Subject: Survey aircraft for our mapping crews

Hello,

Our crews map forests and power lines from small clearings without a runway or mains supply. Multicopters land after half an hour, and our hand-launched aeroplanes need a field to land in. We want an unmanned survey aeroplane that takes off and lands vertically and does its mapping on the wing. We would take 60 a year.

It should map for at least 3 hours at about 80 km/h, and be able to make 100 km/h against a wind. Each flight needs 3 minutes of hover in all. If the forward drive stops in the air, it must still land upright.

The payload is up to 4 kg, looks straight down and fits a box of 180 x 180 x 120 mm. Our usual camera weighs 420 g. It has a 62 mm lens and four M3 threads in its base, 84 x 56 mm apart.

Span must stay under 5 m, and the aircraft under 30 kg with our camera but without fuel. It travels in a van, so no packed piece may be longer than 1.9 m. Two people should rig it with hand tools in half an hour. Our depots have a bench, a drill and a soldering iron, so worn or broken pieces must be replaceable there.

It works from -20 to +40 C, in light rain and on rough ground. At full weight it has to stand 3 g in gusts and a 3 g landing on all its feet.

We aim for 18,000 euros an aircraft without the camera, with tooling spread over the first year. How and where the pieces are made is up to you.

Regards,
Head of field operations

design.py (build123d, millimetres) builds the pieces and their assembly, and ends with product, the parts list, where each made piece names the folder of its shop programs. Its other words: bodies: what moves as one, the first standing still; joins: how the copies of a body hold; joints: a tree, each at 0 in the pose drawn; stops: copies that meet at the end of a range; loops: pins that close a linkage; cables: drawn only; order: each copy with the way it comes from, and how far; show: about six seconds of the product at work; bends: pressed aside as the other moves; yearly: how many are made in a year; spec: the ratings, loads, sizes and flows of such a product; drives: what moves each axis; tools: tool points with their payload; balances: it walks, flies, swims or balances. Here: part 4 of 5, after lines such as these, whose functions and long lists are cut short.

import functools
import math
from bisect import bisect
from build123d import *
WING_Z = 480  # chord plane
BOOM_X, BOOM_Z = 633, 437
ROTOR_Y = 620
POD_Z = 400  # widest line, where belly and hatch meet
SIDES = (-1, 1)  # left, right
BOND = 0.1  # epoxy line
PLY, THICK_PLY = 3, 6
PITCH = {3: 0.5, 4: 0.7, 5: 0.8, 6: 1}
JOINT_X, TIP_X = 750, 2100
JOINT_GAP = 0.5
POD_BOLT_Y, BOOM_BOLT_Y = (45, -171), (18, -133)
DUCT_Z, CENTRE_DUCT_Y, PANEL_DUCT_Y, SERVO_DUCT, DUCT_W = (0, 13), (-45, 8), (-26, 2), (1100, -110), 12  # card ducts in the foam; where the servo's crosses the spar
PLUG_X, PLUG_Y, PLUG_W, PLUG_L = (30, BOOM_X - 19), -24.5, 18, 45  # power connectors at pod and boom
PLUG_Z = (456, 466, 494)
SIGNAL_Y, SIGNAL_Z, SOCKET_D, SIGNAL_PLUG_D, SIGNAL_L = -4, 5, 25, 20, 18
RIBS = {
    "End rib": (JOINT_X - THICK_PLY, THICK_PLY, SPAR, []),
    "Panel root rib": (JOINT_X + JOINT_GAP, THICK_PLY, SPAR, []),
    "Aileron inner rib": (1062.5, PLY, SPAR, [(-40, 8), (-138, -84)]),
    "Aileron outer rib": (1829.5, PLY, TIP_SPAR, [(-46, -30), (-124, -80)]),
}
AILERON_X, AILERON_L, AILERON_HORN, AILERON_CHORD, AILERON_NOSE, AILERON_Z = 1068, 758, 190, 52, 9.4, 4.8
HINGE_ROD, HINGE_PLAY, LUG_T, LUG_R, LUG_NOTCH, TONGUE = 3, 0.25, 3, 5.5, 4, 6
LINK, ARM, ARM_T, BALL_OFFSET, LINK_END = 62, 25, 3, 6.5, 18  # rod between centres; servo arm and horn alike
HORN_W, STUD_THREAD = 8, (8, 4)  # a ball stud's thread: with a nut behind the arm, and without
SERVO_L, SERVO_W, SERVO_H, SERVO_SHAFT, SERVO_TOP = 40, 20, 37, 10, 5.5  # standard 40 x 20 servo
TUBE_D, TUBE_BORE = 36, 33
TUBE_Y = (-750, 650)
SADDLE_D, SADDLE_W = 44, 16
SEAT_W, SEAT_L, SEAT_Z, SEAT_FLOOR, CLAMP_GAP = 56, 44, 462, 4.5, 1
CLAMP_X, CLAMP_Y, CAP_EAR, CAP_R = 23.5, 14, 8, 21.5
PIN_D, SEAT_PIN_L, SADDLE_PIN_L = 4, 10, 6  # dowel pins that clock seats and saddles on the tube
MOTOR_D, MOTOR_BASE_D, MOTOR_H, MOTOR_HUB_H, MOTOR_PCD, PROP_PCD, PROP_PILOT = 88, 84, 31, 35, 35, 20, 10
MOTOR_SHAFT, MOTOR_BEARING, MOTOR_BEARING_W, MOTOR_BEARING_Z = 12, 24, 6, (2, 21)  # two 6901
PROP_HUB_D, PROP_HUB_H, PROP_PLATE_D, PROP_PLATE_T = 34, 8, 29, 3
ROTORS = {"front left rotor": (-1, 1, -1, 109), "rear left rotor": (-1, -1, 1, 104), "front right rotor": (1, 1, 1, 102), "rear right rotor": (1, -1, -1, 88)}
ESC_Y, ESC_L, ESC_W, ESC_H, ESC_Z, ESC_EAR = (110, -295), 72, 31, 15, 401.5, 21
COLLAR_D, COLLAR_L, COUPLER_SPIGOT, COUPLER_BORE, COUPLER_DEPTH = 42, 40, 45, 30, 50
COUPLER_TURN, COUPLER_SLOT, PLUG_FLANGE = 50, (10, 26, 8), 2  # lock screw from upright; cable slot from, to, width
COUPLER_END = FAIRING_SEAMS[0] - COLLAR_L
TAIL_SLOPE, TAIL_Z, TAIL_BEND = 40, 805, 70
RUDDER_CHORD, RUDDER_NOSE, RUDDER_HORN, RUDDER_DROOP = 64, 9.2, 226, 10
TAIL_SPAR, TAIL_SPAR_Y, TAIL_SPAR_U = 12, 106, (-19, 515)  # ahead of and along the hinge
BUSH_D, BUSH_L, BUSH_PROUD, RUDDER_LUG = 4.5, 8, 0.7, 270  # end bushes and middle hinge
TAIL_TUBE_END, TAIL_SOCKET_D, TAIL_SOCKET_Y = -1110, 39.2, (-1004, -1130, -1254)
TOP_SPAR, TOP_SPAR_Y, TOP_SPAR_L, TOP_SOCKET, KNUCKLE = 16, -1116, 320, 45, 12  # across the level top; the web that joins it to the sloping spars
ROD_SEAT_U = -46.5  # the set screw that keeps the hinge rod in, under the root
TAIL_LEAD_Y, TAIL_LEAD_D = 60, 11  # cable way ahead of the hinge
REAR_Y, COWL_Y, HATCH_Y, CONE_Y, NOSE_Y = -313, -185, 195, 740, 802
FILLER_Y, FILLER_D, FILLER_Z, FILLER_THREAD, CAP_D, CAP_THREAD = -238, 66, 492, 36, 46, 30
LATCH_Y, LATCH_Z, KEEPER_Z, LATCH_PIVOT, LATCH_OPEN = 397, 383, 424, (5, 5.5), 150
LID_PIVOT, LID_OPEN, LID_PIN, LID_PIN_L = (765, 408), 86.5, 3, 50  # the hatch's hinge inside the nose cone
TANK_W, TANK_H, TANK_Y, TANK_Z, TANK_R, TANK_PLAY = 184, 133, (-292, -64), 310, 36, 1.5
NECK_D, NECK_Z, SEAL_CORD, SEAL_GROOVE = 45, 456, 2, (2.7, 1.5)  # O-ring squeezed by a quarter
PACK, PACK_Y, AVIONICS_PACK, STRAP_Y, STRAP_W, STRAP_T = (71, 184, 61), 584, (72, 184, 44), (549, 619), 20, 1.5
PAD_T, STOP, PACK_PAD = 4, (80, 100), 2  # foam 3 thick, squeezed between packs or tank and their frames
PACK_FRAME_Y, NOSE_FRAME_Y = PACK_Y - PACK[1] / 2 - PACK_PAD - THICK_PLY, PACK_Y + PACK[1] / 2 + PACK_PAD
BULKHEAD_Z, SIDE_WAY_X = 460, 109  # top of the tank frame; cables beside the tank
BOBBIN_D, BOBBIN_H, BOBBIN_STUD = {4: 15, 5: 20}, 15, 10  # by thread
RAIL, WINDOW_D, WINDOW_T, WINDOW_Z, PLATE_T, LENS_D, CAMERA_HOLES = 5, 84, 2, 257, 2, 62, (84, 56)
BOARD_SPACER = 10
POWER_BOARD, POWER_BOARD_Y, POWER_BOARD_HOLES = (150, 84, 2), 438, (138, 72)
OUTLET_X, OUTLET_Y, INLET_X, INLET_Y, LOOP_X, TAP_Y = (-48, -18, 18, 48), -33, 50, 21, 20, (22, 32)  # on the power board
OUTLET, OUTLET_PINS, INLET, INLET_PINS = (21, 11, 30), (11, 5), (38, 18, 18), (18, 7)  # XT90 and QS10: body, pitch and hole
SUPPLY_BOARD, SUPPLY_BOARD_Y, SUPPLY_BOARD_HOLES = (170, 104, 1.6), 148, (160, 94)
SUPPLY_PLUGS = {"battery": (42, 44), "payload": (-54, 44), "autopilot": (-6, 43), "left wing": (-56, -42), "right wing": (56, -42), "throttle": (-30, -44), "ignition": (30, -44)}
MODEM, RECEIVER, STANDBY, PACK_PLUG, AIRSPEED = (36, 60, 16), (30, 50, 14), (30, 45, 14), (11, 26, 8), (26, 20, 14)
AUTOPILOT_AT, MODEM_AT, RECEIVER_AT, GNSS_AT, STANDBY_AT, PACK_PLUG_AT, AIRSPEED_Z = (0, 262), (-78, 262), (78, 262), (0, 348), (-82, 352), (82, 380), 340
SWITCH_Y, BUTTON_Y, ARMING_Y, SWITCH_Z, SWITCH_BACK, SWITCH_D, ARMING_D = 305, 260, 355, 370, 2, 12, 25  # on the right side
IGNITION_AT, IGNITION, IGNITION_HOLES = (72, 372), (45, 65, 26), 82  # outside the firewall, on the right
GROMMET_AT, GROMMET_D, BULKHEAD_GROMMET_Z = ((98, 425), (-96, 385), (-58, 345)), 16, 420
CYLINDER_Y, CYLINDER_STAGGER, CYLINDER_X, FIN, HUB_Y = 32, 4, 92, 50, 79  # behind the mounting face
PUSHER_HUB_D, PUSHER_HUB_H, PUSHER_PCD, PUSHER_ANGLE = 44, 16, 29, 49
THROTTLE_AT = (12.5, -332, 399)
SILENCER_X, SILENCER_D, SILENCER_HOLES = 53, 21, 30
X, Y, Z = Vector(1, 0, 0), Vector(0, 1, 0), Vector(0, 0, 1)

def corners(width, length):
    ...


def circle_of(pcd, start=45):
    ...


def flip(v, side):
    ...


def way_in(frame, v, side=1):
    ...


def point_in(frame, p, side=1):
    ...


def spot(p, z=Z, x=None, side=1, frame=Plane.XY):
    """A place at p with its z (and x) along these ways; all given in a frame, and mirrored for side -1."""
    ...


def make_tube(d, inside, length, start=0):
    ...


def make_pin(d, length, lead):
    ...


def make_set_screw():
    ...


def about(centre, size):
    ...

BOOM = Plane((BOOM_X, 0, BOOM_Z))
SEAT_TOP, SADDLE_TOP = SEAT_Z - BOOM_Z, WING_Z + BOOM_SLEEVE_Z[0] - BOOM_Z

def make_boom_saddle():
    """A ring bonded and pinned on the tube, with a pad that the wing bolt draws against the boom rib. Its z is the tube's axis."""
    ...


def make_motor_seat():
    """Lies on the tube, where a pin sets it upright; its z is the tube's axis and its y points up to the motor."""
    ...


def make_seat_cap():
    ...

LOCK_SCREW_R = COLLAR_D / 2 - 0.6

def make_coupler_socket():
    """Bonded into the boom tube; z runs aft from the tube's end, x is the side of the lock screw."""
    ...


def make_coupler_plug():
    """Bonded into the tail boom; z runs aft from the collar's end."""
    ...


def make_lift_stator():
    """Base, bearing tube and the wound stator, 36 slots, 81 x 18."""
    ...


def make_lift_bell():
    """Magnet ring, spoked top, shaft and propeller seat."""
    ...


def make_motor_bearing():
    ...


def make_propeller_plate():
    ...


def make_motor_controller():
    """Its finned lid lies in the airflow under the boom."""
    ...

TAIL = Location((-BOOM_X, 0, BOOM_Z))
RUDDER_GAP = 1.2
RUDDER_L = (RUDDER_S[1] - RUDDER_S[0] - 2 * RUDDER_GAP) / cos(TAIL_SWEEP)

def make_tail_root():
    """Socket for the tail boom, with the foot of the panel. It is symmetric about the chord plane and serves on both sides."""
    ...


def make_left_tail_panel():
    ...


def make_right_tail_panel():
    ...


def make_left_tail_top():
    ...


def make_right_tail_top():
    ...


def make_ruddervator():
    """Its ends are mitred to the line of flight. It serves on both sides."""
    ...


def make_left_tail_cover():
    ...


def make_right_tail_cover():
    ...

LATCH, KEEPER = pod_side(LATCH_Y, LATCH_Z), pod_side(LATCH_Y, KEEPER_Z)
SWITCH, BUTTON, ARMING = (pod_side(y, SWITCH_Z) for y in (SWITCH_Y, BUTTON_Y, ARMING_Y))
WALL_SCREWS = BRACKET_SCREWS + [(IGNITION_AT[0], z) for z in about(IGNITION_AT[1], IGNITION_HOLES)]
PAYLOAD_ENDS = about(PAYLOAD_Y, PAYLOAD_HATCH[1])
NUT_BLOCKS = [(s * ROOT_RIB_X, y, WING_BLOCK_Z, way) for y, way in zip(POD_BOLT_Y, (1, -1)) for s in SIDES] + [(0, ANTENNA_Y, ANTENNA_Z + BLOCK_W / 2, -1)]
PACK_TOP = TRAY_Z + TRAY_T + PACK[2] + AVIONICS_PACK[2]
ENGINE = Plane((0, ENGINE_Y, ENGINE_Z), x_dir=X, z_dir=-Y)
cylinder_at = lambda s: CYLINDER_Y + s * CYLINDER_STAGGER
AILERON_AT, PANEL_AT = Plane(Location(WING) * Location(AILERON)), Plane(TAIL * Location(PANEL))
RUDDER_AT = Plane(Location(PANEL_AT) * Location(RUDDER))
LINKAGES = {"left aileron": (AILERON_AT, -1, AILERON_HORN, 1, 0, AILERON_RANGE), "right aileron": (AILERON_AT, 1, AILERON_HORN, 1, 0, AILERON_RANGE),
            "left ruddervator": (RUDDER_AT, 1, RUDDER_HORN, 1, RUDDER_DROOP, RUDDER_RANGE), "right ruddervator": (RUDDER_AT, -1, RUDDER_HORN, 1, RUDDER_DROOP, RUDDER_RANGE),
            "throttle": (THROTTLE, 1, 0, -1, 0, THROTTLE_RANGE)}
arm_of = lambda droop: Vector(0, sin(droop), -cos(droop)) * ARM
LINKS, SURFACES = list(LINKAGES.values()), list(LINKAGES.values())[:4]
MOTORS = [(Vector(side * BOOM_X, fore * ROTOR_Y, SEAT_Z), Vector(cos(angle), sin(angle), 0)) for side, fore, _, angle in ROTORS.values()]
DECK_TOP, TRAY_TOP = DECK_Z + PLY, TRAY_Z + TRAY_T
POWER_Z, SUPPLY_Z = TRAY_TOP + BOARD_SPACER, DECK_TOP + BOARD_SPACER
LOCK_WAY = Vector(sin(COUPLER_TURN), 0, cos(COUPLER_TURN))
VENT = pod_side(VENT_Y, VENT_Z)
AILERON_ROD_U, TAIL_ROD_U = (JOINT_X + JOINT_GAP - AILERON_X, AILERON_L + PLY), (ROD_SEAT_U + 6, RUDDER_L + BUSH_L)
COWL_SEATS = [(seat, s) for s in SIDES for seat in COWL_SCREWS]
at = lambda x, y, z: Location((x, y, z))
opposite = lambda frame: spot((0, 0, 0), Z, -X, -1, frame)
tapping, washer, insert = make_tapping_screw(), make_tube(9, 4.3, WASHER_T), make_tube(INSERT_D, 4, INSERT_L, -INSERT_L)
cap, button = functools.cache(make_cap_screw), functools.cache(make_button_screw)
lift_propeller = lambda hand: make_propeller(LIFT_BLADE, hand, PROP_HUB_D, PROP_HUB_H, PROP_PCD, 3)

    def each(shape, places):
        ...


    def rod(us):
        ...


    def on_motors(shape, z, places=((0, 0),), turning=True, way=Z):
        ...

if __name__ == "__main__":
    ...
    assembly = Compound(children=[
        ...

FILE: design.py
        *each(make_boom_saddle(), [spot((s * BOOM_X, y - SADDLE_W / 2, BOOM_Z), Y, -X) for s in SIDES for y in BOOM_BOLT_Y]),  # Boom saddle
        *each(make_pin(PIN_D, SADDLE_PIN_L, 0.4), [at(s * BOOM_X, y, BOOM_Z - SADDLE_D / 2) for s in SIDES for y in BOOM_BOLT_Y]),  # Saddle pin
        *each(make_coupler_socket(), [spot((0, TUBE_Y[0], 0), -Y, LOCK_WAY, s, BOOM) for s in SIDES]),  # Coupler socket
        *each(make_coupler_plug(), [spot((0, COUPLER_END, 0), -Y, LOCK_WAY, s, BOOM) for s in SIDES]),  # Coupler plug
        *each(button(4, 10), [spot(LOCK_WAY * LOCK_SCREW_R + Y * (COUPLER_END + COLLAR_L / 2), LOCK_WAY, Y, s, BOOM) for s in SIDES]),  # Coupler screw
        *each(make_motor_controller(), [at(s * BOOM_X, y, ESC_Z) for s in SIDES for y in ESC_Y]),  # Motor controller
        *each(tapping, [spot((s * BOOM_X + k * ESC_EAR, y, ESC_Z - 2), -Z) for s in SIDES for y in ESC_Y for k in SIDES]),  # Controller screw
        *each(make_motor_seat(), [spot(centre - Z * SEAT_TOP, Y, -X) for centre, _ in MOTORS]),  # Motor seat
        *on_motors(make_pin(PIN_D, SEAT_PIN_L, 0.4), -0.5, turning=False, way=-Z),  # Seat pin
        *each(make_seat_cap(), [spot(centre - Z * SEAT_TOP, Y, -X) for centre, _ in MOTORS]),  # Seat cap
        *on_motors(cap(4, 20), -SEAT_TOP - CLAMP_GAP / 2 - CAP_EAR + 0.5, corners(2 * CLAMP_X, 2 * CLAMP_Y), False, -Z),  # Clamp screw, thread lock
        *on_motors(cap(4, 10), -SEAT_FLOOR, circle_of(MOTOR_PCD), False, -Z),  # Motor screw, thread lock
        *on_motors(make_lift_stator(), 0, turning=False),  # Lift stator
        *each(make_motor_bearing(), [Location(centre + Z * z) for centre, _ in MOTORS for z in MOTOR_BEARING_Z]),  # Motor bearing
        *on_motors(make_lift_bell(), 0),  # Lift rotor
        *each(lift_propeller(-1), [spot(MOTORS[k][0] + Z * MOTOR_HUB_H, Z, MOTORS[k][1]) for k in (0, 3)]),  # Clockwise propeller
        *each(lift_propeller(1), [spot(MOTORS[k][0] + Z * MOTOR_HUB_H, Z, MOTORS[k][1]) for k in (1, 2)]),  # Anticlockwise propeller
        *on_motors(make_propeller_plate(), MOTOR_HUB_H + PROP_HUB_H),  # Propeller plate
        *on_motors(cap(3, 16), MOTOR_HUB_H + PROP_HUB_H + PROP_PLATE_T, circle_of(PROP_PCD)),  # Propeller screw, thread lock
        # tail
        *each(make_tube(TUBE_D, TUBE_BORE, COUPLER_END - PLUG_FLANGE - TAIL_TUBE_END), [spot((0, TAIL_TUBE_END, 0), Y, X, s, BOOM) for s in SIDES]),  # Tail boom
        *each(make_tail_root(), [spot((0, 0, 0), Z * -s, X, -s, PANEL_AT) for s in SIDES]),  # Tail root
        Location(PANEL_AT) * make_left_tail_panel(),  # Left tail panel-1
        opposite(PANEL_AT) * make_right_tail_panel(),  # Right tail panel-1
        TAIL * make_left_tail_top(),  # Left tail top-1
        Location(BOOM) * make_right_tail_top(),  # Right tail top-1
        *each(make_ruddervator(), [spot((0, 0, 0), arm_of(RUDDER_DROOP) * s, X, -s, RUDDER_AT) for s in SIDES]),  # Ruddervator
        *each(make_tube(TAIL_SPAR, 10, TAIL_SPAR_U[1] - TAIL_SPAR_U[0]), [spot((TAIL_SPAR_U[0], TAIL_SPAR_Y, 0), X, Y, -s, RUDDER_AT) for s in SIDES]),  # Tail spar
        spot((-TOP_SPAR_L / 2, TOP_SPAR_Y, TAIL_Z), X) * make_tube(TOP_SPAR, TOP_SPAR - 2, TOP_SPAR_L),  # Top spar-1
        *each(rod(TAIL_ROD_U), [spot((TAIL_ROD_U[0], 0, 0), X, Y, -s, RUDDER_AT) for s in SIDES]),  # Tail hinge rod
        *each(insert, [spot((ROD_SEAT_U, 0, 0), -X, Y, -s, RUDDER_AT) for s in SIDES]),  # Root insert
        *each(make_set_screw(), [spot((ROD_SEAT_U + 0.5, 0, 0), -X, Y, -s, RUDDER_AT) for s in SIDES]),  # Rod screw, thread lock
        *each(make_tube(BUSH_D, HINGE_ROD + 0.06, BUSH_L), [spot((u, 0, 0), X * k, Y, -s, RUDDER_AT) for s in SIDES for u, k in ((BUSH_PROUD - RUDDER_GAP, -1), (RUDDER_L + RUDDER_GAP - BUSH_PROUD, 1))]),  # Hinge bush
        Location(RUDDER_AT) * make_left_tail_cover(),  # Left tail cover-1
        opposite(RUDDER_AT) * make_right_tail_cover(),  # Right tail cover-1
    ])


# ================================================================ the product
WHITE, BLACK, BARE, ANODISED = "white paint", "#1b1b22 paint", "aluminium", "#1b1b22 anodised"
NYLON, CARBON, DARK = "#e6e3da plastic", "#24242c plastic", "#1c1a30 paint"
ALLOY, STRONG_ALLOY = "aluminium 6061-T6", "aluminium 7075-T6"


def made(material, finish, *names):
    return {name: {"folder": name.lower().replace(" ", "_"), "material": material, "finish": finish} for name in names}


def standard(size, *names, finish=None):
    return {name: {"bought": size, **({"finish": finish} if finish else {})} for name in names}


def bought(what, finish, grams, *threads, **more):
    return {"bought": what, "finish": finish, "grams": grams, **({"threads": list(threads)} if threads else {}), **more}


def carbon(what, grams):
    return bought(what, CARBON, grams, material="carbon fibre")


def thread(d, start, way, length, male=False, pitch=None):
    return {"male": male, "d": d, "pitch": pitch or PITCH[d], "from": list(Vector(start)), "to": list(Vector(start) + way * length)}


MOTOR = "brushless outrunner motor 8118, 150 rpm/V, 44 V, 3 kW, sensorless, two ball bearings 6901"
PETROL = "petrol motor, two-stroke flat twin engine 55 cm3, 3.5 kW, with carburettor and Hall sensor"
SERVO = "digital servo 40 x 20, 8 V, 2.2 N m, steel gears 300:1, magnetic encoder, aluminium arm"
BALL = "ball link M3 with ball stud"
FOAM = "two-part rigid polyurethane foam, 50 kg/m3, poured round card formers"
TAPE = "glass tape 30 wide, laid in epoxy"
DRAW_LATCH = "rubber draw latch 60 x 16"
FILLER = "flush fuel filler M36 x 2, with a sealed cap that has a vent valve"
PIECES = {
    **made("PC", WHITE, "Belly", "Wing saddle", "Nose hatch", "Centre upper skin", "Centre lower skin", "Left upper skin", "Left lower skin", "Right upper skin", "Right lower skin",
           "Left aileron", "Right aileron", "Ruddervator"),
    **made("PA12", WHITE, "Cowl", "Nose cone", "Payload hatch", "Wing fairing", "Left tip", "Right tip", "Left aileron cover",
           "Right aileron cover", "Front nacelle", "Front fairing", "Rear fairing", "Rear nacelle", "Tail root", "Left tail panel", "Right tail panel", "Left tail top",
           "Right tail top", "Left tail cover", "Right tail cover"),
    **made("PA12", NYLON, "Root rib", "Boom rib", "Lock post", "Left servo frame", "Right servo frame", "Payload rim", "Latch backing", "Keeper backing", "Cowl ring", "Hatch hinge", "Spill tray"),
    **made("PA12", BLACK, "Throttle bracket"),
    **made("plywood", "plywood", *RIBS, "Rear web", "Tip web", "Rear frame", "Tank frame", "Wing frame", "Hatch arch", "Hatch sill", "Front frame", "Pack frame", "Nose frame", "Firewall",
           "Tank tray", "Battery tray", "Deck"),
    **made("phenolic laminate", "#3a3228 plastic", "Hinge lug"),
    **made("acrylic", "clear", "Camera window"),
    **made(ALLOY, BARE, "Nut block", "Boom saddle"),
    **made(ALLOY, ANODISED, "Pod sleeve", "Boom sleeve", "Motor seat", "Seat cap", "Coupler socket", "Coupler plug", "Standoff", "Spinner", "Propeller plate", "Payload plate", "Horn", "Front rail", "Rear rail"),
    **made(ALLOY, "#2a2858 paint", "Lock plate"),
    **made(STRONG_ALLOY, BARE, "Joiner"),
    **made(STRONG_ALLOY, WHITE, "Front legs", "Rear legs"),
    **made("FR4", "green", "Power board", "Supply board"),
    "Centre core": bought(FOAM, "#e8dcae foam", 435, material="foam"),
    **{f"{hand} core": bought(FOAM, "#e8dcae foam", 220, material="foam") for hand in ("Left", "Right")},
    **{f"{part} nose tape": bought(TAPE, WHITE, 12, material="glass fibre") for part in ("Centre", "Left", "Right")},
    **{f"{hand} seam tape": bought(TAPE, WHITE, 3, material="glass fibre") for hand in ("Left", "Right")},
    "Main spar": carbon("roll-wrapped square carbon tube 30 x 25.2", 615),
    "Spar sleeve": carbon("roll-wrapped square carbon tube 30 x 25.2, short", 135),
    "Middle spar": carbon("square carbon tube 25 with a round bore of 20.1", 162),
    "Tip spar": carbon("carbon tube 20 x 17", 82),
    "Rear spar": carbon("carbon tube 12 x 8.1", 143),
    "Drag spar": carbon("carbon tube 12 x 8.1, short", 30),
    "Tail spar": carbon("carbon tube 12 x 10", 28),
    "Top spar": carbon("carbon tube 16 x 14", 23),
    "Boom tube": carbon("carbon tube 36 x 33", 349),
    "Tail boom": bought("carbon tube 36 x 33, painted", WHITE, 66, material="carbon fibre"),
    "Aileron hinge rod": carbon("carbon rod 3", 12),
    "Tail hinge rod": carbon("carbon rod 3, short", 6),
    "Hinge bush": bought("plain polymer bearing 3 x 4.5 x 8", "#55555a plastic", 0.1),
    "Lift stator": bought(MOTOR, DARK, 300, *(thread(4, (*p, 0), Z, 7.5) for p in circle_of(MOTOR_PCD))),
    "Motor bearing": bought(MOTOR, "steel", 10),
    "Lift rotor": bought(MOTOR, DARK, 180, *(thread(3, (*p, MOTOR_HUB_H), -Z, 6.5) for p in circle_of(PROP_PCD))),
    "Clockwise propeller": bought("carbon propeller 26 x 11, clockwise", "#38344e plastic", 68, material="carbon fibre"),
    "Anticlockwise propeller": bought("carbon propeller 26 x 11, anticlockwise", "#38344e plastic", 68, material="carbon fibre"),
    "Pusher propeller": carbon("carbon pusher propeller 18 x 14", 95),
    "Motor controller": bought("brushless motor controller (ESC) 12S 80 A", BLACK, 85),
    "Engine": bought(PETROL, "#26242e paint", 1250, *(thread(4, (s * SILENCER_X, -FIN / 2, cylinder_at(s) + k * SILENCER_HOLES / 2), Y, 12) for s in SIDES for k in SIDES)),
    "Crankshaft": bought(PETROL, "steel", 260, *(thread(5, (*p, HUB_Y), -Z, 11.8) for p in circle_of(PUSHER_PCD))),
    "Throttle lever": bought(PETROL, "steel", 8, thread(3, (ARM, 0, ARM_T / 2), -Z, ARM_T)),
    "Silencer": bought("silencer for a 28 cm3 cylinder", BARE, 70),
    "Ignition unit": bought("twin electronic ignition 8 V 0.8 A, potted, with speed output", BLACK, 150),
    "Engine isolator": bought("rubber bobbin mount 20 x 15 M5", "black rubber", 15, thread(5, (0, 0, 0), Z, 6), thread(5, (0, 0, BOBBIN_H), Z, BOBBIN_STUD, True)),
    "Payload damper": bought("rubber bobbin mount 15 x 15 M4", "black rubber", 8, thread(4, (0, 0, 0), Z, 5), thread(4, (0, 0, BOBBIN_H), Z, BOBBIN_STUD, True)),
    "Fuel tank": bought("fuel tank 5 L with filtered pickup, empty", "#e9e6d8 plastic", 310, thread(FILLER_THREAD, (0, FILLER_Y, NECK_Z - TANK_Z), -Z, 14, pitch=2), material="HDPE"),
    "Filler neck": bought(FILLER, "#24215a paint", 42, thread(FILLER_THREAD, (0, 0, NECK_Z - FILLER_Z + 3), -Z, 12, True, 2), thread(CAP_THREAD, (0, 0, 2), -Z, 12, pitch=1.5)),
    "Fuel cap": bought(FILLER, "#24215a paint", 28, thread(CAP_THREAD, (0, 0, 2), -Z, 10, True, 1.5)),
    "Filler gasket": bought("petrol-proof sponge washer 66 x 48 x 4, NBR", "black foam", 2, material="foam"),
    "Tank cushion": bought("self-adhesive foam pad 90 x 40 x 20, NBR", "grey foam", 6, material="foam"),
    "Bulkhead seal": bought("self-adhesive foam strip 6 x 4, NBR", "grey foam", 1, material="foam"),
    "Hatch seal": bought("self-adhesive lip seal 2 thick, EPDM", "black rubber", 55, material="rubber EPDM"),
    "Filler seal": {"bought": "ORING 36x2", "material": "rubber FKM"},
    "Tank strap": bought("hook-and-loop strap 20 x 650", "black fabric", 14, material="fabric"),
    "Battery strap": bought("hook-and-loop strap 20 x 500", "black fabric", 11, material="fabric"),
    "Lift battery": bought("lithium polymer battery 6S 22.2 V 12 Ah with protection and thermistor", "#2b2d33 plastic", 1620),
    "Avionics battery": bought("lithium ion battery 4S 14.4 V 20 Ah with protection and thermistor", "#2f5fa8 plastic", 1160),
    "Avionics connector": bought("keyed connector pair XT30, 15 A", "#e0b520 plastic", 3),
    "Arming socket": bought("round panel socket for the loop plug, 2 x 200 A, 350 A for 30 s", "#1b1b22 plastic", 30),
    "Arming plug": bought("anti-spark loop plug 200 A, 350 A for 30 s, main switch", "#c0281e plastic", 30),
    "Outlet connector": bought("keyed connector pair XT90, 90 A", "#e0b520 plastic", 15),
    "Pack socket": bought("keyed battery socket QS10, 180 A, 400 A peak", "#1b1b22 plastic", 26),
    "Pack plug": bought("keyed battery plug QS10, 180 A, 400 A peak", "#1b1b22 plastic", 26),
    "Power socket": bought("hybrid connector socket, 4 x 90 A and 12 signal pins", "#1b1b22 plastic", 32),
    "Power plug": bought("hybrid connector plug, 4 x 90 A and 12 signal pins", "#1b1b22 plastic", 26),
    "Signal socket": bought("round blind-mate socket, 5 pins, 5 A", "#1b1b22 plastic", 9),
    "Signal plug": bought("round blind-mate plug, 5 pins, 5 A", "#1b1b22 plastic", 8),
    "Autopilot": bought("flight controller board (autopilot) 5 V with three IMUs, three magnetometers and two barometers", "#e0701c plastic", 75),
    "Autopilot pad": bought("self-adhesive damping foam pad", "grey foam", 3, material="foam"),
    "Stop pad": bought("self-adhesive foam pad 100 x 80 x 3, NBR", "grey foam", 2, material="foam"),
    "Radio modem": bought("radio modem 900 MHz 1 W, 5 V", "#9a9da3 paint", 55),
    "Receiver": bought("remote control and traffic (ADS-B) receiver, 5 V", "#1b1b22 plastic", 25),
    "Satellite receiver": bought("RTK satellite receiver, 5 V", "#1b1b22 plastic", 50),
    "Standby regulator": bought("step-down regulator, 60 V to 5 V 3 A", "#1b1b22 plastic", 20),
    "Airspeed sensor": bought("differential pressure airspeed sensor with compass, 5 V", "#1b1b22 plastic", 8),  # in the nose, 200 from the nearest heavy lead
    "Pitot tube": bought("pitot tube 6 x 85", "stainless steel", 9),
    "Antenna": bought("whip antenna 900 MHz, M6 stud", "#3c3a48 plastic", 30, thread(6, (0, 0, 0), Z, 20, True)),
    "Survey camera": bought("mapping camera 42 megapixels, 35 mm lens, 5 V", "#1b1b22 plastic", 420, *(thread(3, (*p, 0), Z, 8) for p in corners(*CAMERA_HOLES))),
    "Servo": bought(SERVO, "#26242e paint", 62),
    "Servo arm": bought(SERVO, BLACK, 10, thread(3, (ARM, 0, ARM_T / 2), -Z, ARM_T)),
    "Ball link": bought(BALL, "#1b1b22 plastic", 0.8, thread(3, (LINK_END, 0, 0), -X, 11)),
    **{name: bought(BALL, "steel", 1.5, thread(3, (0, 0, ARM_T / 2 - BALL_OFFSET), -Z, length, True)) for name, length in zip(("Ball stud", "Throttle stud, thread lock"), STUD_THREAD)},
    "Hatch latch": bought(DRAW_LATCH, BLACK, 8),
    "Latch strap": bought(DRAW_LATCH, "black rubber", 4, material="rubber EPDM"),
    "Latch keeper": bought("keeper for a draw latch", BLACK, 3),
    "Vent": bought("louvred vent plug 24", "#15151c plastic", 2),
    "Grommet": bought("cable bush 16", "black rubber", 1, material="rubber"),
    "Board spacer": bought("hexagon spacer M3 x 10", "brass", 1.6, thread(3, (0, 0, 0), Z, BOARD_SPACER)),
    "Avionics switch": bought("sealed toggle switch 30 V 15 A with M12 x 1 bush", "#1b1b22 plastic", 22, thread(SWITCH_D, (0, 0, -SWITCH_BACK), Z, 11, True, 1)),
    "Stop button": bought("sealed push button 5 V with M12 x 1 bush, arms and stops the drives", "#c0281e plastic", 8, thread(SWITCH_D, (0, 0, -SWITCH_BACK), Z, 11, True, 1)),
    # Screws that come out in the field (wing, boom, lock, coupler, hatch and cover) are bought with a nylon patch, which locks them again and again.
    # Through plywood or nylon they are tightened to 0.5 N m (M4) and 1 N m (M5). Liquid thread lock stays off skins and window.
    **standard("ISO4035 M12x1", "Switch nut"),
    **standard("ROD M3x45", "Pushrod"),
    **standard("ISO4032 M3", "Rod nut"),
    **standard("ISO2338 8x80", "Dowel"),
    **standard("ISO2338 3x50", "Hinge pin", finish="stainless steel"),
    **standard("ISO2338 4x6", "Saddle pin", finish="stainless steel"),
    **standard("ISO2338 4x10", "Seat pin", finish="stainless steel"),
    **standard("INSERT M4x8", "Cowl insert", "Rim insert", "Lock insert", "Root insert"),
    **standard("ISO4026 M4x5", "Rod screw, thread lock"),
    **standard("ISO10511 M3", "Stud nut"),
    **standard("ISO7089 M4", "Block washer", "Bracket washer"),
    **standard("ISO7089 M5", "Firewall washer"),
    **standard("ISO10511 M4", "Damper nut", "Bracket nut"),
    **standard("TAPPING 2.9x9.5", "Latch screw", "Servo screw", "Cover screw", "Controller screw"),
    **standard("ISO7380 M3x6", "Board screw"),
    **standard("ISO7380 M3x8", "Spacer screw", "Camera screw"),
    **standard("ISO7380 M4x8", "Damper screw"),
    **standard("ISO7380 M4x10", "Lock screw", "Coupler screw", "Cowl screw, thread lock"),
    **standard("ISO7380 M4x12", "Hatch screw"),
    **standard("ISO4762 M3x16", "Propeller screw, thread lock", finish="blackened steel"),
    **standard("ISO4762 M4x10", "Motor screw, thread lock"),
    **standard("ISO4762 M4x20", "Block screw, thread lock", "Clamp screw, thread lock", "Bracket screw"),
    **standard("ISO4762 M4x35", "Silencer screw, thread lock", finish="blackened steel"),
    **standard("ISO4762 M5x14", "Firewall screw, thread lock"),
    **standard("ISO4762 M5x16", "Engine screw, thread lock", "Leg bolt, thread lock"),
    **standard("ISO4762 M5x30", "Hub screw, thread lock"),
    **standard("ISO4762 M6x40", "Boom bolt", finish="blackened steel"),
    **standard("ISO4762 M6x45", "Wing bolt", finish="blackened steel"),
}
PIECES["Horn"]["threads"] = [thread(3, (ARM, 0, 0), Z, ARM_T)]


def lot(name, k=0, size=1):
    """The names of lot k (from 0) of a piece's copies, size to a lot."""
    return [f"{name}-{k * size + j + 1}" for j in range(size)]


def one(name, k=0):
    return f"{name}-{k + 1}"


def joined(how, first, *others):
    return [[first, other, how] for other in others]


def put(names, way=None, travel=60):
    names = [names] if isinstance(names, str) else names
    return {"put": names, **({"from": [round(v, 5) for v in Vector(way).normalized()], "travel": travel} if way is not None else {})}


def put_along(names, *moves):
    return {**put(names), "path": [[round(v, 3) for v in move] for move in moves]}


def group(name, *parts):
    return {"group": name, "steps": list(parts)}


HANDS = ("Left", "Right")
PROPELLERS = ["Clockwise propeller-1", "Anticlockwise propeller-1", "Anticlockwise propeller-2", "Clockwise propeller-2"]
COVERS = ["Left aileron cover-1", "Right aileron cover-1", "Left tail cover-1", "Right tail cover-1"]
CENTRE_RIBS = ("Root rib", "Boom rib", "End rib")
PANEL_RIBS = ("Panel root rib", "Aileron inner rib", "Aileron outer rib")
FRAMES = {"Wing frame": (0, 1), "Rear frame": (2, 3), "Tank frame": (4,)}  # with their nut blocks
NOSE_FRAMES = ("Front frame", "Pack frame", "Nose frame")
STUDS = lot("Ball stud", 0, 8) + lot("Throttle stud, thread lock", 0, 2)

# ---- what moves
# Servo arm, rod and horn make a parallelogram: a surface has its servo's range, and none of its own.
bodies, joints, loops, drives = {"frame": []}, [], [], []
for k, (name, (_, _, hand, _)) in enumerate(ROTORS.items()):
    bodies[name] = [one("Lift rotor", k), PROPELLERS[k], one("Propeller plate", k), *lot("Propeller screw, thread lock", k, 4)]
    joints.append({"name": name, "type": "hinge", "on": "frame", "moves": name, "at": MOTORS[k][0] + Z * MOTOR_H / 2, "axis": Z * hand})
    drives.append({"joint": name, "by": [one("Lift stator", k), one("Lift rotor", k)], "rated": 2.8, "peak": 5, "speed": 31200, "brake": False})
bodies["pusher"] = ["Crankshaft-1", "Pusher propeller-1", "Spinner-1", *lot("Hub screw, thread lock", 0, 4)]
joints.append({"name": "pusher", "type": "hinge", "on": "frame", "moves": "pusher", "at": ENGINE.origin - Y * CYLINDER_Y, "axis": -Y})
drives.append({"joint": "pusher", "by": ["Engine-1", "Crankshaft-1"], "rated": 4.4, "peak": 5, "speed": 45000, "brake": False})
for k, (name, (frame, side, horn, _, droop, limits)) in enumerate(LINKAGES.items()):
    surface = [f"{HANDS[k]} aileron-1" if k < 2 else one("Ruddervator", k - 2), one("Horn", k)] if k < 4 else ["Throttle lever-1"]
    studs = [[STUDS[j], one("Stud nut", j)] if k < 4 else [STUDS[j]] for j in (2 * k, 2 * k + 1)]
    axis = way_in(frame, X, side) * side  # positive lowers the trailing edge
    bodies[f"{name} servo"] = [one("Servo arm", k), *studs[0]]
    bodies[f"{name} rod"] = [one("Pushrod", k), *lot("Ball link", k, 2), *lot("Rod nut", k, 2)]
    bodies[name] = [*surface, *studs[1]]
    joints += [{"name": f"{name} servo", "type": "hinge", "on": "frame", "moves": f"{name} servo", "at": point_in(frame, (horn - 8, LINK, 0), side), "axis": axis, "range": [a - droop for a in limits]},
               {"name": f"{name} rod", "type": "hinge", "on": f"{name} servo", "moves": f"{name} rod", "at": point_in(frame, arm_of(droop) + (horn + BALL_OFFSET, LINK, 0), side), "axis": axis},
               {"name": name, "type": "hinge", "on": "frame", "moves": name, "at": point_in(frame, (horn, 0, 0), side), "axis": axis}]
    loops.append({"between": [f"{name} rod", name], "at": point_in(frame, arm_of(droop) + (horn + BALL_OFFSET, 0, 0), side), "axis": axis})
    drives.append({"joint": f"{name} servo", "by": [one("Servo", k), one("Servo arm", k)], "rated": 1, "peak": 2.2, "speed": 400, "brake": False})
for k, (hand, s) in enumerate(zip(("left", "right"), SIDES)):
    bodies[f"{hand} latch"] = [one("Latch strap", k)]
    joints.append({"name": f"{hand} latch", "type": "hinge", "on": "frame", "moves": f"{hand} latch", "at": point_in(LATCH, (LATCH_PIVOT[0], 0, LATCH_PIVOT[1] + BOND), s),
                   "axis": way_in(LATCH, -Y, s) * s, "range": [0, LATCH_OPEN], "holds_by": [one("Latch strap", k), one("Latch keeper", k)]})
bodies["hatch"] = ["Nose hatch-1", "Hatch hinge-1", *lot("Keeper backing", 0, 2), *lot("Latch keeper", 0, 2), *lot("Latch screw", 2, 2)]
joints.append({"name": "hatch", "type": "hinge", "on": "frame", "moves": "hatch", "at": [0, *LID_PIVOT], "axis": -X, "range": [0, LID_OPEN], "holds_by": "hand",
               "after": {"left latch": LATCH_OPEN, "right latch": LATCH_OPEN}})
stops = [{"joint": "hatch", "at": 0, "between": ["Nose hatch-1", "Belly-1"]}, {"joint": "hatch", "at": LID_OPEN, "between": ["Hatch hinge-1", "Nose cone-1"]}]

# ---- what is bonded, pressed, strapped or latched
# "glue" is epoxy, but foam tape under the avionics units, which peel off to be changed
# "press" is heat-set for the inserts, and the grip of the contacts for plugs; "tie" is a hook-and-loop strap
# Joiners, dowels, couplers and blind-mate plugs are bonded with their parts mated over release film, and the pod's frames with the wing bolted to them, so that they line up.
# The foam is poured with the wing shut in its jig. Bushes and cables in the tank frame are sealed with silicone.
joins = joined("glue", "Belly-1", *map(one, (*FRAMES, *NOSE_FRAMES, "Hatch arch", "Wing saddle", "Nose cone", "Payload rim", "Hatch seal", "Arming socket")), *lot("Latch backing", 0, 2))
joins += joined("glue", "Wing saddle-1", *map(one, (*FRAMES, "Hatch arch"))) + joined("glue", "Hatch sill-1", "Hatch arch-1", "Hatch seal-1")
joins += [[one(name), one("Nut block", j), "glue"] for name, blocks in FRAMES.items() for j in blocks]
joins += joined("glue", "Rear frame-1", "Tank tray-1", "Cowl ring-1", *lot("Rear rail", 0, 2))
joins += joined("glue", "Tank frame-1", "Tank tray-1", "Stop pad-3", "Bulkhead seal-1", "Grommet-4", "Grommet-5", *lot("Rear rail", 0, 2))
joins += joined("glue", "Battery tray-1", *map(one, NOSE_FRAMES)) + joined("glue", "Front frame-1", *lot("Front rail", 0, 2))
joins += joined("glue", "Pack frame-1", "Stop pad-1", *lot("Front rail", 0, 2)) + joined("glue", "Nose frame-1", "Stop pad-2", "Airspeed sensor-1")
joins += joined("glue", "Deck-1", *map(one, ("Wing frame", "Front frame", "Autopilot pad", "Radio modem", "Receiver", "Satellite receiver", "Standby regulator", "Avionics connector")))
joins += joined("glue", "Cowl-1", "Firewall-1", *lot("Vent", 0, 2), *lot("Grommet", 0, 3)) + joined("press", "Cowl ring-1", *lot("Cowl insert", 0, 6))
joins += joined("glue", "Nose hatch-1", "Hatch hinge-1", *lot("Keeper backing", 0, 2)) + joined("press", "Payload rim-1", *lot("Rim insert", 0, 4))
joins += joined("glue", "Nose cone-1", "Pitot tube-1", "Hinge pin-1")
joins += joined("glue", "Spill tray-1", "Belly-1", "Tank frame-1")
joins += [["Autopilot-1", "Autopilot pad-1", "glue"], ["Camera window-1", "Payload hatch-1", "glue"], ["Firewall-1", "Tank cushion-1", "glue"], ["Tank strap-1", "Fuel tank-1", "tie"]]
joins += joined("solder", "Power board-1", *lot("Outlet connector", 0, 4), *lot("Pack socket", 0, 2)) + [["Arming socket-1", "Arming plug-1", "press"]]
joins += joined("glue", "Centre upper skin-1", "Centre lower skin-1", "Wing fairing-1", "Centre nose tape-1", "Centre core-1")
joins += joined("glue", "Centre lower skin-1", "Centre nose tape-1", "Centre core-1") + joined("glue", "Centre core-1", "Main spar-1", "Rear spar-1")
joins += joined("glue", "Left tail top-1", "Top spar-1", "Dowel-3")
for k, hand in enumerate(HANDS):
    upper, lower, panel, top = (f"{hand} {name}-1" for name in ("upper skin", "lower skin", "tail panel", "tail top"))
    joins += joined("tie", one("Battery strap", k), "Battery tray-1", "Avionics battery-1") + [[one("Pack socket", k), one("Pack plug", k), "press"]]
    joins += joined("glue", f"{hand} seam tape-1", "Belly-1", "Wing saddle-1") + joined("glue", f"{hand} nose tape-1", upper, lower)
    joins += joined("glue", f"{hand} core-1", upper, lower, *(one(name, k) for name in ("Spar sleeve", "Middle spar", "Tip spar", "Rear web")))
    for rib in CENTRE_RIBS:
        joins += joined("glue", one(rib, k), "Main spar-1", "Rear spar-1", "Centre upper skin-1", "Centre lower skin-1")
    joins += joined("glue", one("Root rib", k), *lot("Pod sleeve", k, 2)) + joined("glue", one("Boom rib", k), *lot("Boom sleeve", k, 2))
    joins += joined("glue", "Main spar-1", *lot("Power socket", k, 2), one("Lock post", 2 * k)) + [[one("End rib", k), one("Signal socket", k), "glue"]]
    joins += [[one(a, j), one(b, j), "press"] for a, b in (("Power socket", "Power plug"), ("Lock post", "Lock insert")) for j in (2 * k, 2 * k + 1)]
    for rib, spar in zip(PANEL_RIBS, ("Spar sleeve", "Spar sleeve", "Tip spar")):
        joins += joined("glue", one(rib, k), upper, lower, one(spar, k), *([one("Drag spar", k)] if spar == "Spar sleeve" else []))
    joins += joined("glue", one("Spar sleeve", k), one("Joiner", k), one("Middle spar", k), one("Lock post", 2 * k + 1)) + [[one("Middle spar", k), one("Tip spar", k), "glue"]]
    joins += joined("glue", lower, upper, f"{hand} tip-1", f"{hand} servo frame-1") + joined("glue", one("Rear web", k), upper, lower, *lot("Hinge lug", k, 3))
    joins += joined("glue", one("Tip web", k), upper, lower, one("Aileron outer rib", k))
    joins += [[one("Drag spar", k), one("Dowel", k), "glue"], [one("Panel root rib", k), one("Signal plug", k), "glue"], [upper, f"{hand} tip-1", "glue"]]
    joins += [[f"{hand} aileron-1", one("Horn", k), "glue"], [one("Ruddervator", k), one("Horn", k + 2), "glue"], [one("Tail root", k), one("Root insert", k), "press"]]
    # The power plug is bonded on the boom's inboard side: a boom offered to the wrong side stands on it and doesn't seat.
    joins += [[one("Front fairing", k), one("Power plug", 2 * k + 1), "glue"]]
    joins += joined("glue", one("Boom tube", k), *(one(name, k) for name in ("Front nacelle", "Front fairing", "Rear fairing", "Rear nacelle", "Coupler socket")), *lot("Boom saddle", k, 2))
    joins += [[one(a, k), one(b, k), "glue"] for a, b in (("Front nacelle", "Front fairing"), ("Front fairing", "Rear fairing"), ("Rear fairing", "Rear nacelle"))]
    joins += [[one("Coupler socket", k), one("Signal socket", k + 2), "glue"]] + joined("glue", one("Coupler plug", k), one("Signal plug", k + 2), one("Tail boom", k))
    joins += joined("glue", one("Tail root", k), one("Tail boom", k), one("Tail spar", k), panel, one("Hinge bush", 2 * k)) + [[panel, one("Tail spar", k), "glue"]]
    joins += joined("glue", top, panel, one("Tail spar", k), one("Hinge bush", 2 * k + 1)) + [[top, one("Lock insert", 4 + k), "press"]]
for k in range(4):
    joins += [[one("Seat cap", k), one("Boom tube", k // 2), "clamp"], [one("Motor seat", k), one("Seat pin", k), "press"], [one("Boom saddle", k), one("Saddle pin", k), "press"]]


# ---- order of assembly
def servo_steps(k):
    frame, side = LINKS[k][:2]
    return [put([one("Servo", k), one("Servo arm", k)], way_in(frame, Z if k < 4 else -Z, side), 60), put(lot("Servo screw", k, 4), way_in(frame, X, side), 40)]


def rod_steps(k):
    frame, side = LINKS[k][:2]
    ends = [put(names, way_in(frame, way, side), 30) for j, way in ((2 * k, Y), (2 * k + 1, -Y)) for names in (one("Rod nut", j), [one("Ball link", j), STUDS[j]])]
    rod = put_along(f"@pushrod {k + 1}", way_in(frame, X, side) * (STUD_THREAD[k == 4] + 0.5), way_in(frame, -Z if k < 4 else Y, side) * 130)
    nuts = [put_along(lot("Stud nut", k, 2), way_in(frame, -X, side) * 9, way_in(frame, -Z, side) * 40)] if k < 4 else []
    return [group(f"pushrod {k + 1}", put(one("Pushrod", k)), *ends), rod, *nuts]


def cover_steps(k):
    down = way_in(LINKS[k][0], -Z, LINKS[k][1])
    return [group(f"servo {k + 1}", put(COVERS[k]), *servo_steps(k)), put(f"@servo {k + 1}", down, 60), put(lot("Cover screw", k, 4), down, 30), *rod_steps(k)]


def frame_group(name, blocks):
    way = Y * NUT_BLOCKS[blocks[0]][3]
    screws = [put([n for j in blocks for n in lot(piece, j, 2)], way, 40) for piece in ("Block washer", "Block screw, thread lock")]
    return group(name, put(one(name)), put([one("Nut block", j) for j in blocks], -way, 30), *screws)


def board_steps(k, board):
    """To change a board, its spacers are unscrewed: the power board under the nose hatch, the supply board through the payload hatch."""
    return [put(lot("Board spacer", k, 4), Z, 30), put(lot("Spacer screw", k, 4), -Z, 30), put(board, Z, 40), put(lot("Board screw", k, 4), Z, 30)]

def pod_steps():
    wall = lambda name: lot(name, 0, len(WALL_SCREWS))
    cowl_screws = lambda name: [put(one(name, k), way_in(seat, Z, s), 30) for k, (seat, s) in enumerate(COWL_SEATS)]
    return [
        put("Belly-1"), put("Spill tray-1", Z, 160), put("Payload rim-1", Z, 160), put(lot("Rim insert", 0, 4), -Z, 30), *(put(one("Latch backing", k), way_in(LATCH, -Z, s), 30) for k, s in enumerate(SIDES)),
        *(frame_group(name, blocks) for name, blocks in FRAMES.items()), put("@Wing frame", Z, 220),
        group("tank cradle", put("@Rear frame"), put(["Tank tray-1", *lot("Rear rail", 0, 2)], -Y, 150), put("@Tank frame", Y, 30), put("Stop pad-3", -Y, 20), put("Bulkhead seal-1", Z, 20),
              put(["Grommet-4", "Grommet-5"], Y, 20), put("Cowl ring-1", -Y, 80), *cowl_screws("Cowl insert")),
        put("@tank cradle", Z, 220),
        group("battery tray", put("Battery tray-1"), put("Pack frame-1", -Y, 110), put("Front frame-1", -Y, 30), put("Nose frame-1", Y, 20), put(lot("Front rail", 0, 2), -Y, 110),
              *board_steps(0, "Power board-1"), put(lot("Outlet connector", 0, 4) + lot("Pack socket", 0, 2), Z, 40), put(["Stop pad-1", "Airspeed sensor-1"], Y, 20), put("Stop pad-2", -Y, 20)),
        put("@battery tray", Z, 170),
        *(step for k, (name, seat) in enumerate((("Avionics switch-1", SWITCH), ("Stop button-1", BUTTON))) for step in (put(name, -seat.z_dir, 40), put(one("Switch nut", k), seat.z_dir, 40))),
        put("Arming socket-1", ARMING.z_dir, 40), put("Fuel tank-1", -Y, 160), {"put": ["Tank strap-1"], "in_place": "tied"},
        group("deck", put("Deck-1"), *board_steps(1, "Supply board-1"),
              put(list(map(one, ("Autopilot pad", "Radio modem", "Receiver", "Satellite receiver", "Standby regulator", "Avionics connector"))), Z, 30), put("Autopilot-1", Z, 40)),
        put_along("@deck", Y * 10, Z * 60), put("Hatch arch-1", Z, 190), put("Hatch sill-1", Z, 150),
        group("cowl", put("Cowl-1"), put_along("Firewall-1", Y * 85, Z * 15, Y * 60), *(put(one("Vent", k), way_in(VENT, Z, s), 20) for k, s in enumerate(SIDES)),
              put(lot("Grommet", 0, 3) + ["Throttle bracket-1", "Ignition unit-1"], -Y, 30), put(wall("Bracket washer"), Y, 130), put(wall("Bracket screw"), Y, 150),
              put(wall("Bracket nut"), -Y, 40), *servo_steps(4),
              put(lot("Engine isolator", 0, 4), -Y, 30), put(lot("Firewall washer", 0, 4), Y, 130), put(lot("Firewall screw, thread lock", 0, 4), Y, 150), put("Tank cushion-1", Y, 130),
              put(lot("Standoff", 0, 4), -Y, 50),
              put(["Engine-1", "Crankshaft-1", "Throttle lever-1"], -Y, 80), put(lot("Engine screw, thread lock", 0, 4), -Y, 80), *rod_steps(4),
              put(lot("Silencer", 0, 2), -Z, 60), put(lot("Silencer screw, thread lock", 0, 4), -Z, 60)),
        put("@cowl", -Y, 140), *cowl_screws("Cowl screw, thread lock"),
        group("filler", put(["Filler neck-1", "Fuel cap-1"]), put("Filler gasket-1", -Z, 60), put("Filler seal-1", -Z, 20)), put("@filler", Z, 70), put("Wing saddle-1", Z, 140),
        *(put(f"{hand} seam tape-1", X * s, 20) for hand, s in zip(HANDS, SIDES)),
        group("nose", put("Nose cone-1"), put("Pitot tube-1", Y, 60), put("Hatch hinge-1", -Y, 60), put("Hinge pin-1", X, 90)), put("@nose", Y, 80),
        {"put": ["Hatch seal-1"], "in_place": "threaded"},
        put(["Front legs-1", "Rear legs-1"], -Z, 60), put(lot("Leg bolt, thread lock", 0, 8), -Z, 50), put("Antenna-1", -Z, 40)]


def centre_wing_steps():
    threaded = [put(one(name, j), X * s, JOINT_X + 30) for name in CENTRE_RIBS for j, s in enumerate(SIDES)]
    frame = group("centre frame", put("Main spar-1"), *threaded, put("Rear spar-1", X, 2 * JOINT_X + 20), put(lot("Pod sleeve", 0, 4) + lot("Boom sleeve", 0, 4), Z, 70),
                  put(lot("Power socket", 0, 4) + ["Lock post-1", "Lock post-3"], Z, 60), put(["Lock insert-1", "Lock insert-3"], Z, 20), *(put(one("Signal socket", j), X * s, 30) for j, s in enumerate(SIDES)))
    return [group("centre wing", put("Centre lower skin-1"), frame, put("@centre frame", Z, 70), put("Centre upper skin-1", Z, 60), put("Centre nose tape-1", Y, 30),
                  {"put": ["Centre core-1"], "in_place": "poured"}, put("Wing fairing-1", Z, 50), put(["Power plug-1", "Power plug-3"], -Z, 30)),
            put("@centre wing", Z, 90), put(lot("Wing bolt", 0, 4), Z, 80)]


def boom_steps(k):
    s, name = SIDES[k], f"{HANDS[k].lower()} boom"
    units = []
    for j in (2 * k, 2 * k + 1):
        units += [group(f"lift unit {j + 1}", put(one("Motor seat", j)), put(one("Seat pin", j), Z, 20), put([one("Lift stator", j), one("Lift rotor", j), *lot("Motor bearing", j, 2)], Z, 40),
                        put(lot("Motor screw, thread lock", j, 4), -Z, 40)),
                  put(f"@lift unit {j + 1}", Z, 50), put(one("Seat cap", j), -Z, 50), put(lot("Clamp screw, thread lock", j, 4), -Z, 50)]
    return [group(name, put(one("Boom tube", k)), put(one("Boom saddle", 2 * k), Y, 700), put(one("Boom saddle", 2 * k + 1), -Y, 700), put(lot("Saddle pin", k, 2), -Z, 20),
                  put(one("Front fairing", k), Y, 720), put(one("Power plug", 2 * k + 1), Z, 30), put(one("Rear fairing", k), -Y, 720), put(one("Front nacelle", k), Y, 340), put(one("Rear nacelle", k), -Y, 340),
                  group(f"{name} coupler", put(one("Coupler socket", k)), put(one("Signal socket", k + 2), -Y, 80)), put(f"@{name} coupler", -Y, 130),
                  put(lot("Motor controller", k, 2), -Z, 30), put(lot("Controller screw", k, 4), -Z, 20), *units),
            put(f"@{name}", -Z, 70), put(lot("Boom bolt", k, 2), Z, 70)]


def panel_steps(k):
    """The hinge rod goes in dry from the root, where the centre wing then shuts it in."""
    s, hand = SIDES[k], HANDS[k]
    out, hinge, aft = X * s, way_in(AILERON_AT, X, s), way_in(AILERON_AT, -Y, s)
    frame = group(f"{hand} panel frame", put(one("Spar sleeve", k)), put(one("Panel root rib", k), -out, 30), put(one("Aileron inner rib", k), out, 40),
                  put(one("Drag spar", k), out, 340), put(one("Middle spar", k), out, 100), put(one("Tip spar", k), out, 140), put(one("Aileron outer rib", k), out, 30),
                  put(one("Tip web", k), out, 100), put(one("Rear web", k), aft, 80), put(lot("Hinge lug", k, 3), aft, 30), put(one("Lock post", 2 * k + 1), Z, 60),
                  put(one("Lock insert", 2 * k + 1), Z, 20))
    aileron = group(f"{hand} aileron", put(f"{hand} aileron-1"), put(one("Horn", k), -Z, 30))
    return [group(f"{hand} panel", put(f"{hand} lower skin-1"), put(f"{hand} servo frame-1", Z, 40), frame, put(f"@{hand} panel frame", Z, 60), put(f"{hand} upper skin-1", Z, 50),
                  put(f"{hand} nose tape-1", Y, 30), {"put": [f"{hand} core-1"], "in_place": "poured"}, put(f"{hand} tip-1", out, 30),
                  put([one("Joiner", k), one("Dowel", k), one("Signal plug", k)], -out, 280), aileron, put(f"@{hand} aileron", aft, 90), put(one("Aileron hinge rod", k), -hinge, 1100),
                  *cover_steps(k)),
            put(f"@{hand} panel", out, 280)]


def tail_steps(k):
    """The hinge rod goes in dry through the root, after the panel and top are bonded on."""
    hand, side = HANDS[k], -SIDES[k]
    up = way_in(RUDDER_AT, X, side)
    return group(f"{hand} tail", put(one("Tail root", k)), put(one("Root insert", k), -up, 20), put([one("Hinge bush", 2 * k), one("Tail spar", k)], up, 130), put(f"{hand} tail panel-1", up, 540),
                 group(f"{hand} top", put(f"{hand} tail top-1"), put(one("Hinge bush", 2 * k + 1), -up, 20), put(one("Lock insert", 4 + k), Z, 20)), put(f"@{hand} top", up, 70),
                 group(f"{hand} ruddervator", put(one("Ruddervator", k)), put(one("Horn", k + 2), way_in(RUDDER_AT, arm_of(RUDDER_DROOP), side), 30)),
                 put(f"@{hand} ruddervator", -Y, 40), put(one("Tail hinge rod", k), -up, 540), put(one("Rod screw, thread lock", k), -up, 20),
                 put(one("Tail boom", k), Y, 130), put(one("Coupler plug", k), Y, 70), put(one("Signal plug", k + 2), Y, 40), *cover_steps(k + 2))


order = [
    *pod_steps(), *centre_wing_steps(), *boom_steps(0), *boom_steps(1), *panel_steps(0), *panel_steps(1),
    group("tail", tail_steps(0), put("@Left tail"), put(["Top spar-1", "Dowel-3"], X, 180), tail_steps(1), put("@Right tail", X, 180)), put("@tail", -Y, 80),
    *(put(one("Coupler screw", k), flip(LOCK_WAY, s), 30) for k, s in enumerate(SIDES)), put(lot("Lock plate", 0, 3), Z, 20), put(lot("Lock screw", 0, 6), Z, 30),
    put(PROPELLERS, Z, 30), put(lot("Propeller plate", 0, 4), Z, 20), put(lot("Propeller screw, thread lock", 0, 16), Z, 40),
    put("Pusher propeller-1", -Y, 40), put("Spinner-1", -Y, 30), put(lot("Hub screw, thread lock", 0, 4), -Y, 140),
    group("payload", put("Payload hatch-1"), put(["Camera window-1", *lot("Payload damper", 0, 4)], Z, 30), put(lot("Damper screw", 0, 4), -Z, 30),
          group("camera", put("Payload plate-1"), put("Survey camera-1", Z, 40), put(lot("Camera screw", 0, 4), -Z, 30)), put("@camera", Z, 40), put(lot("Damper nut", 0, 4), Z, 60)),
    {**put_along("@payload", Y * 9, -Z * 120), "turn": {"at": [0, PAYLOAD_ENDS[0], WINDOW_Z], "axis": X, "angle": -12}}, put(lot("Hatch screw", 0, 4), -Z, 30),
    put(lot("Lift battery", 0, 2), Z, 150), put("Avionics battery-1", Z, 100), {"put": lot("Battery strap", 0, 2), "in_place": "tied"}, put(lot("Pack plug", 0, 2), Z, 100),
    group("hatch", put("Nose hatch-1"), *(step for k, s in enumerate(SIDES) for out in [way_in(KEEPER, Z, s)]
                                           for step in (put(one("Keeper backing", k), -out, 30), put(one("Latch keeper", k), out, 30), put(one("Latch screw", 4 + k), out, 30)))),
    put("@hatch", Z, 170), *(put(names, way_in(LATCH, Z, s), 30) for k, s in enumerate(SIDES) for names in ([one("Hatch latch", k), one("Latch strap", k)], lot("Latch screw", k, 2))),
    put("Arming plug-1", ARMING.z_dir, 30)]


# ---- cables
def lead(d, finish, *way, side=1):
    """A cable along straight runs, with round bends at their corners."""
    way = [flip(p, side) for p in way]
    runs = [(b - a).normalized() for a, b in zip(way, way[1:])]
    through = [(way[0], runs[0])]
    for corner, before, after in zip(way[1:], runs, runs[1:]):
        reach = max(3.2 * d * math.tan(math.radians(before.get_angle(after)) / 2), 2)
        through += [(corner - before * reach, before), (corner + after * reach, after)]
    through.append((way[-1], runs[-1]))
    return {"d": d, "finish": finish, "through": [["frame", [round(v, 1) for v in p], [round(v, 3) for v in heading]] for p, heading in through]}


def in_boom(*way):
    return [BOOM.origin + Vector(p) for p in way]


def supply_plug(name, rise=0.0):
    x, y = SUPPLY_PLUGS[name]
    return x, SUPPLY_BOARD_Y + y, SUPPLY_Z + SUPPLY_BOARD[2] + rise


LOOM, SERVO_LEAD = 7, 3
RED, JET, ORANGE, GREY = "#c0281e rubber", "black rubber", "#e0701c rubber", "grey rubber"
PLUG_FOOT, WING_RUN, BAY_RUN = PLUG_Z[0], 486, 418
POWER_TOP, PACK_END, SUPPLY_RUN = POWER_Z + POWER_BOARD[2], PACK_Y - PACK[1] / 2, 482
ESC_RUN, MOTOR_LEAD = ESC_Z + ESC_H / 2 - BOOM_Z, (-23, ROTOR_Y - 30)
LOCK_RUN = LOCK_WAY * 20.4
SERVO_FOOT = -SERVO_TOP - SERVO_H

# Lift rail: two 6S 12 Ah packs in series, 44.4 V; 115 to 145 A in hover, and 315 A for seconds with all four motors at their peak of 79 A.
#   Each pack -> 16 mm2 leads -> keyed plug -> power board. The link between the packs runs out to the arming plug on the pod's side, which is the main switch.
#   Power board -> four 80 A fuses -> XT90 -> one loom of 6 mm2 for each motor controller, through the 90 A pod and boom connectors -> three-phase loom -> motor.
#   A fused tap feeds the standby regulator, and that the autopilot's second inlet: it can land on the rotors without the avionics pack.
# Avionics rail: 4S 20 Ah pack, 14.4 V; 3 A at work (6 hours), 10 A with every servo stalled -> keyed connector -> toggle switch -> 15 A fuse on the supply board.
#   5 V, 2 x 3 A, changed over by diodes: autopilot and camera; from the autopilot the modem, both receivers, the airspeed sensor and the stop button.
#   8 V, 6 x 3 A, each with its own current limit: one for each servo (0.5 A at work, 2.5 A stalled) and one, through a MOSFET switch, for the ignition (0.8 A).
# The autopilot's outputs pass the supply board to the wing looms: controllers, aileron and ruddervator servos; the throttle servo has its own lead.
# It reads both rails' voltages and the engine's speed.
# Lost link, a low pack or a dead engine: the drives that are left keep running; the autopilot flies home, or as far as it can, and lands on the rotors.
# Stop: only the transmitter's guarded stop switch or the button on the pod ends the controllers' pulses, opens the ignition switch and shuts the throttle.
#   The arming plug goes in last, with the hatch shut and the drives stopped, and comes out first. There are no brakes or fans.
cables = []
outlet_y, outlet_z, inlet_y = POWER_BOARD_Y + OUTLET_Y, POWER_TOP + OUTLET[2], POWER_BOARD_Y + INLET_Y
for s in SIDES:
    pod_x, boom_x, (cross, run) = PLUG_X[0] + PLUG_W / 2, PLUG_X[1] - PLUG_W / 2, SERVO_DUCT
    wing_plug = supply_plug("right wing")
    cables += [
        lead(8, RED, (60, PACK_END + 24, TRAY_TOP + PACK[2]), (60, PACK_END + 24, 415), (INLET_X, inlet_y, 415), (INLET_X, inlet_y, POWER_TOP + 2 * INLET[2]), side=s),
        lead(LOOM, RED, (OUTLET_X[3], outlet_y, outlet_z), (OUTLET_X[3], outlet_y, BAY_RUN), (116, 350, BAY_RUN), (116, 110, BAY_RUN), (88, 30, BAY_RUN), (PLUG_X[0], -38, BAY_RUN),
             (PLUG_X[0], -38, PLUG_FOOT), side=s),
        lead(LOOM, RED, (OUTLET_X[2], outlet_y, outlet_z), (OUTLET_X[2], outlet_y, BAY_RUN), (107, 335, BAY_RUN), (107, 112, BAY_RUN), (80, 36, BAY_RUN), (PLUG_X[0], -11, BAY_RUN),
             (PLUG_X[0], -11, PLUG_FOOT), side=s),
        lead(4, GREY, wing_plug, supply_plug("right wing", 18), (96, 122, SUPPLY_RUN), (96, 122, 429), (72, 70, 429), (72, -24, 429), (PLUG_X[0], -24, 429), (PLUG_X[0], -24, PLUG_FOOT), side=s),
        *(lead(d, finish, (pod_x, y, WING_RUN), (boom_x, y, WING_RUN), side=s) for d, finish, y in ((LOOM, RED, -29), (LOOM, RED, -19), (SERVO_LEAD, ORANGE, -37))),
        lead(SERVO_LEAD, ORANGE, (pod_x, -8, WING_RUN), (520, -8, WING_RUN), (580, 2, WING_RUN), (660, 2, WING_RUN), (700, SIGNAL_Y, WING_Z + SIGNAL_Z), (JOINT_X - SIGNAL_L, SIGNAL_Y, WING_Z + SIGNAL_Z), side=s),
        lead(SERVO_LEAD, ORANGE, (JOINT_X + JOINT_GAP + SIGNAL_L, SIGNAL_Y, WING_Z + SIGNAL_Z), (880, -10, WING_RUN), (cross, -12, WING_RUN), (cross, -42, 502), (cross, -82, 502),
             (cross, run, 489), point_in(AILERON_AT, (AILERON_HORN + SERVO_FOOT, 52, 4)), side=s),
        lead(LOOM, RED, *in_boom((-22.5, -14, PLUG_FOOT - BOOM_Z), (-22.5, -14, -19), (-21, 32, -20), (-9, 56, ESC_RUN), (-9, ESC_Y[0] - ESC_L / 2, ESC_RUN)), side=s),
        lead(LOOM, RED, *in_boom((-22.5, -30, PLUG_FOOT - BOOM_Z), (-22.5, -30, -19), (-21, -160, -20), (-9, -230, ESC_RUN), (-9, ESC_Y[1] + ESC_L / 2, ESC_RUN)), side=s),
        *(lead(LOOM, JET, *in_boom((-9, y + k * ESC_L / 2, ESC_RUN), (-9, y + k * (ESC_L / 2 + 12), ESC_RUN), (-16, y + k * 80, -16), (-16, k * 525, -16), (MOTOR_LEAD[0], k * 560, -12),
                                   (MOTOR_LEAD[0], k * MOTOR_LEAD[1], -12), (MOTOR_LEAD[0], k * MOTOR_LEAD[1], SEAT_TOP)), side=s) for k, y in zip((1, -1), ESC_Y)),
        lead(SERVO_LEAD, ORANGE, *in_boom((-24, -38, PLUG_FOOT - BOOM_Z), (-25, -38, 7), (-25, -150, 7), (-15, -175, 21), (11, -205, 21), LOCK_RUN + Y * -240, LOCK_RUN + Y * -540, (33, -588, 8),
                                          (33, -650, 8), LOCK_RUN + Y * -705, LOCK_RUN + Y * -758, LOCK_WAY * 4 + Y * -783, LOCK_WAY * 4 + Y * (COUPLER_END + COUPLER_DEPTH + SIGNAL_L)), side=s),
        lead(SERVO_LEAD, ORANGE, (-BOOM_X, COUPLER_END + COUPLER_DEPTH - JOINT_GAP - SIGNAL_L, BOOM_Z), point_in(RUDDER_AT, (-35.6, TAIL_LEAD_Y, 0)),
             point_in(RUDDER_AT, (RUDDER_HORN + SERVO_FOOT, TAIL_LEAD_Y, 0)), side=s),
        lead(3, GREY, (22.5, AUTOPILOT_AT[1], 462), (RECEIVER_AT[0] - (RECEIVER if s > 0 else MODEM)[0] / 2, AUTOPILOT_AT[1], 462), side=s)]
throttle_foot, carb = THROTTLE_AT[2] - LINK - 17, (THROTTLE_AT[1] - 15, THROTTLE_AT[2] - 8)
boot = lambda s: ENGINE.from_local_coords((s * (CYLINDER_X + 11), 0, cylinder_at(s) - 20))
spark_y, spark_top, pilot_y, sensor_y = REAR_Y - IGNITION[2], IGNITION_AT[1] + IGNITION[1] / 2, about(AUTOPILOT_AT[1], 95), NOSE_FRAME_Y + THICK_PLY + AIRSPEED[2] / 2
past_tank = lambda s: [(s * x, y, z) for x, y, z in ((96, 104, SUPPLY_RUN), (96, 104, 404), (108, 20, 404), (SIDE_WAY_X, -30, BULKHEAD_GROMMET_Z), (SIDE_WAY_X, -80, BULKHEAD_GROMMET_Z),
                                                     (SIDE_WAY_X, -160, POD_Z), (SIDE_WAY_X, -200, POD_Z))]
cables += [
    *(lead(8, RED, (s * LOOP_X, inlet_y, POWER_TOP), (s * LOOP_X, inlet_y, 380), (x, outlet_y - 15, 380), point_in(ARMING, (0, s * -5.5, -62 + 10 * s)), point_in(ARMING, (0, s * -5.5, -26)))
      for s, x in zip(SIDES, (4, 36))),
    lead(4, RED, (24, PACK_END + 20, PACK_TOP), (24, PACK_END + 20, 456), (PACK_PLUG_AT[0], 430, 456), (PACK_PLUG_AT[0], PACK_PLUG_AT[1] + PACK_PLUG[1] / 2, 456)),
    lead(4, RED, (PACK_PLUG_AT[0], PACK_PLUG_AT[1] - PACK_PLUG[1] / 2, 457), (PACK_PLUG_AT[0], 348, 462), (54, 348, 462), (54, 330, 400), point_in(SWITCH, (-4, 0, -55)), point_in(SWITCH, (-4, 0, -26))),
    lead(4, RED, point_in(SWITCH, (4, 0, -26)), point_in(SWITCH, (4, 0, -42)), (101, 250, 400), (96, 170, 400), (96, 170, 488), supply_plug("battery", 26), supply_plug("battery")),
    lead(2.5, GREY, point_in(BUTTON, (0, 0, -20)), point_in(BUTTON, (0, 0, -34)), (92, 280, 430), (42, 326, 430), (42, 326, 470), (20, 326, 468), (19, pilot_y[1], 468)),
    lead(5, GREY, supply_plug("autopilot"), supply_plug("autopilot", 30), (0, pilot_y[0] + 12, SUPPLY_Z + 32), (0, pilot_y[0] + 12, DECK_TOP + PAD_T + 16)),
    lead(3, GREY, (0, pilot_y[1], 460), (0, GNSS_AT[1] - 27, 460)),
    lead(2.5, GREY, (12, pilot_y[1], 462), (20, 319, 462), (44, 340, 462), (42, 352, 435), (0, POWER_BOARD_Y + TAP_Y[0], 410), (0, POWER_BOARD_Y + TAP_Y[0], POWER_TOP)),
    lead(3, RED, (0, POWER_BOARD_Y + TAP_Y[1], POWER_TOP), (0, POWER_BOARD_Y + TAP_Y[1], 459), (STANDBY_AT[0], 410, 459), (STANDBY_AT[0], STANDBY_AT[1] + STANDBY[1] / 2, 459)),
    lead(3, RED, (STANDBY_AT[0], STANDBY_AT[1] - STANDBY[1] / 2, 459), (STANDBY_AT[0], 302, 459), (-22.5, 302, 464)),
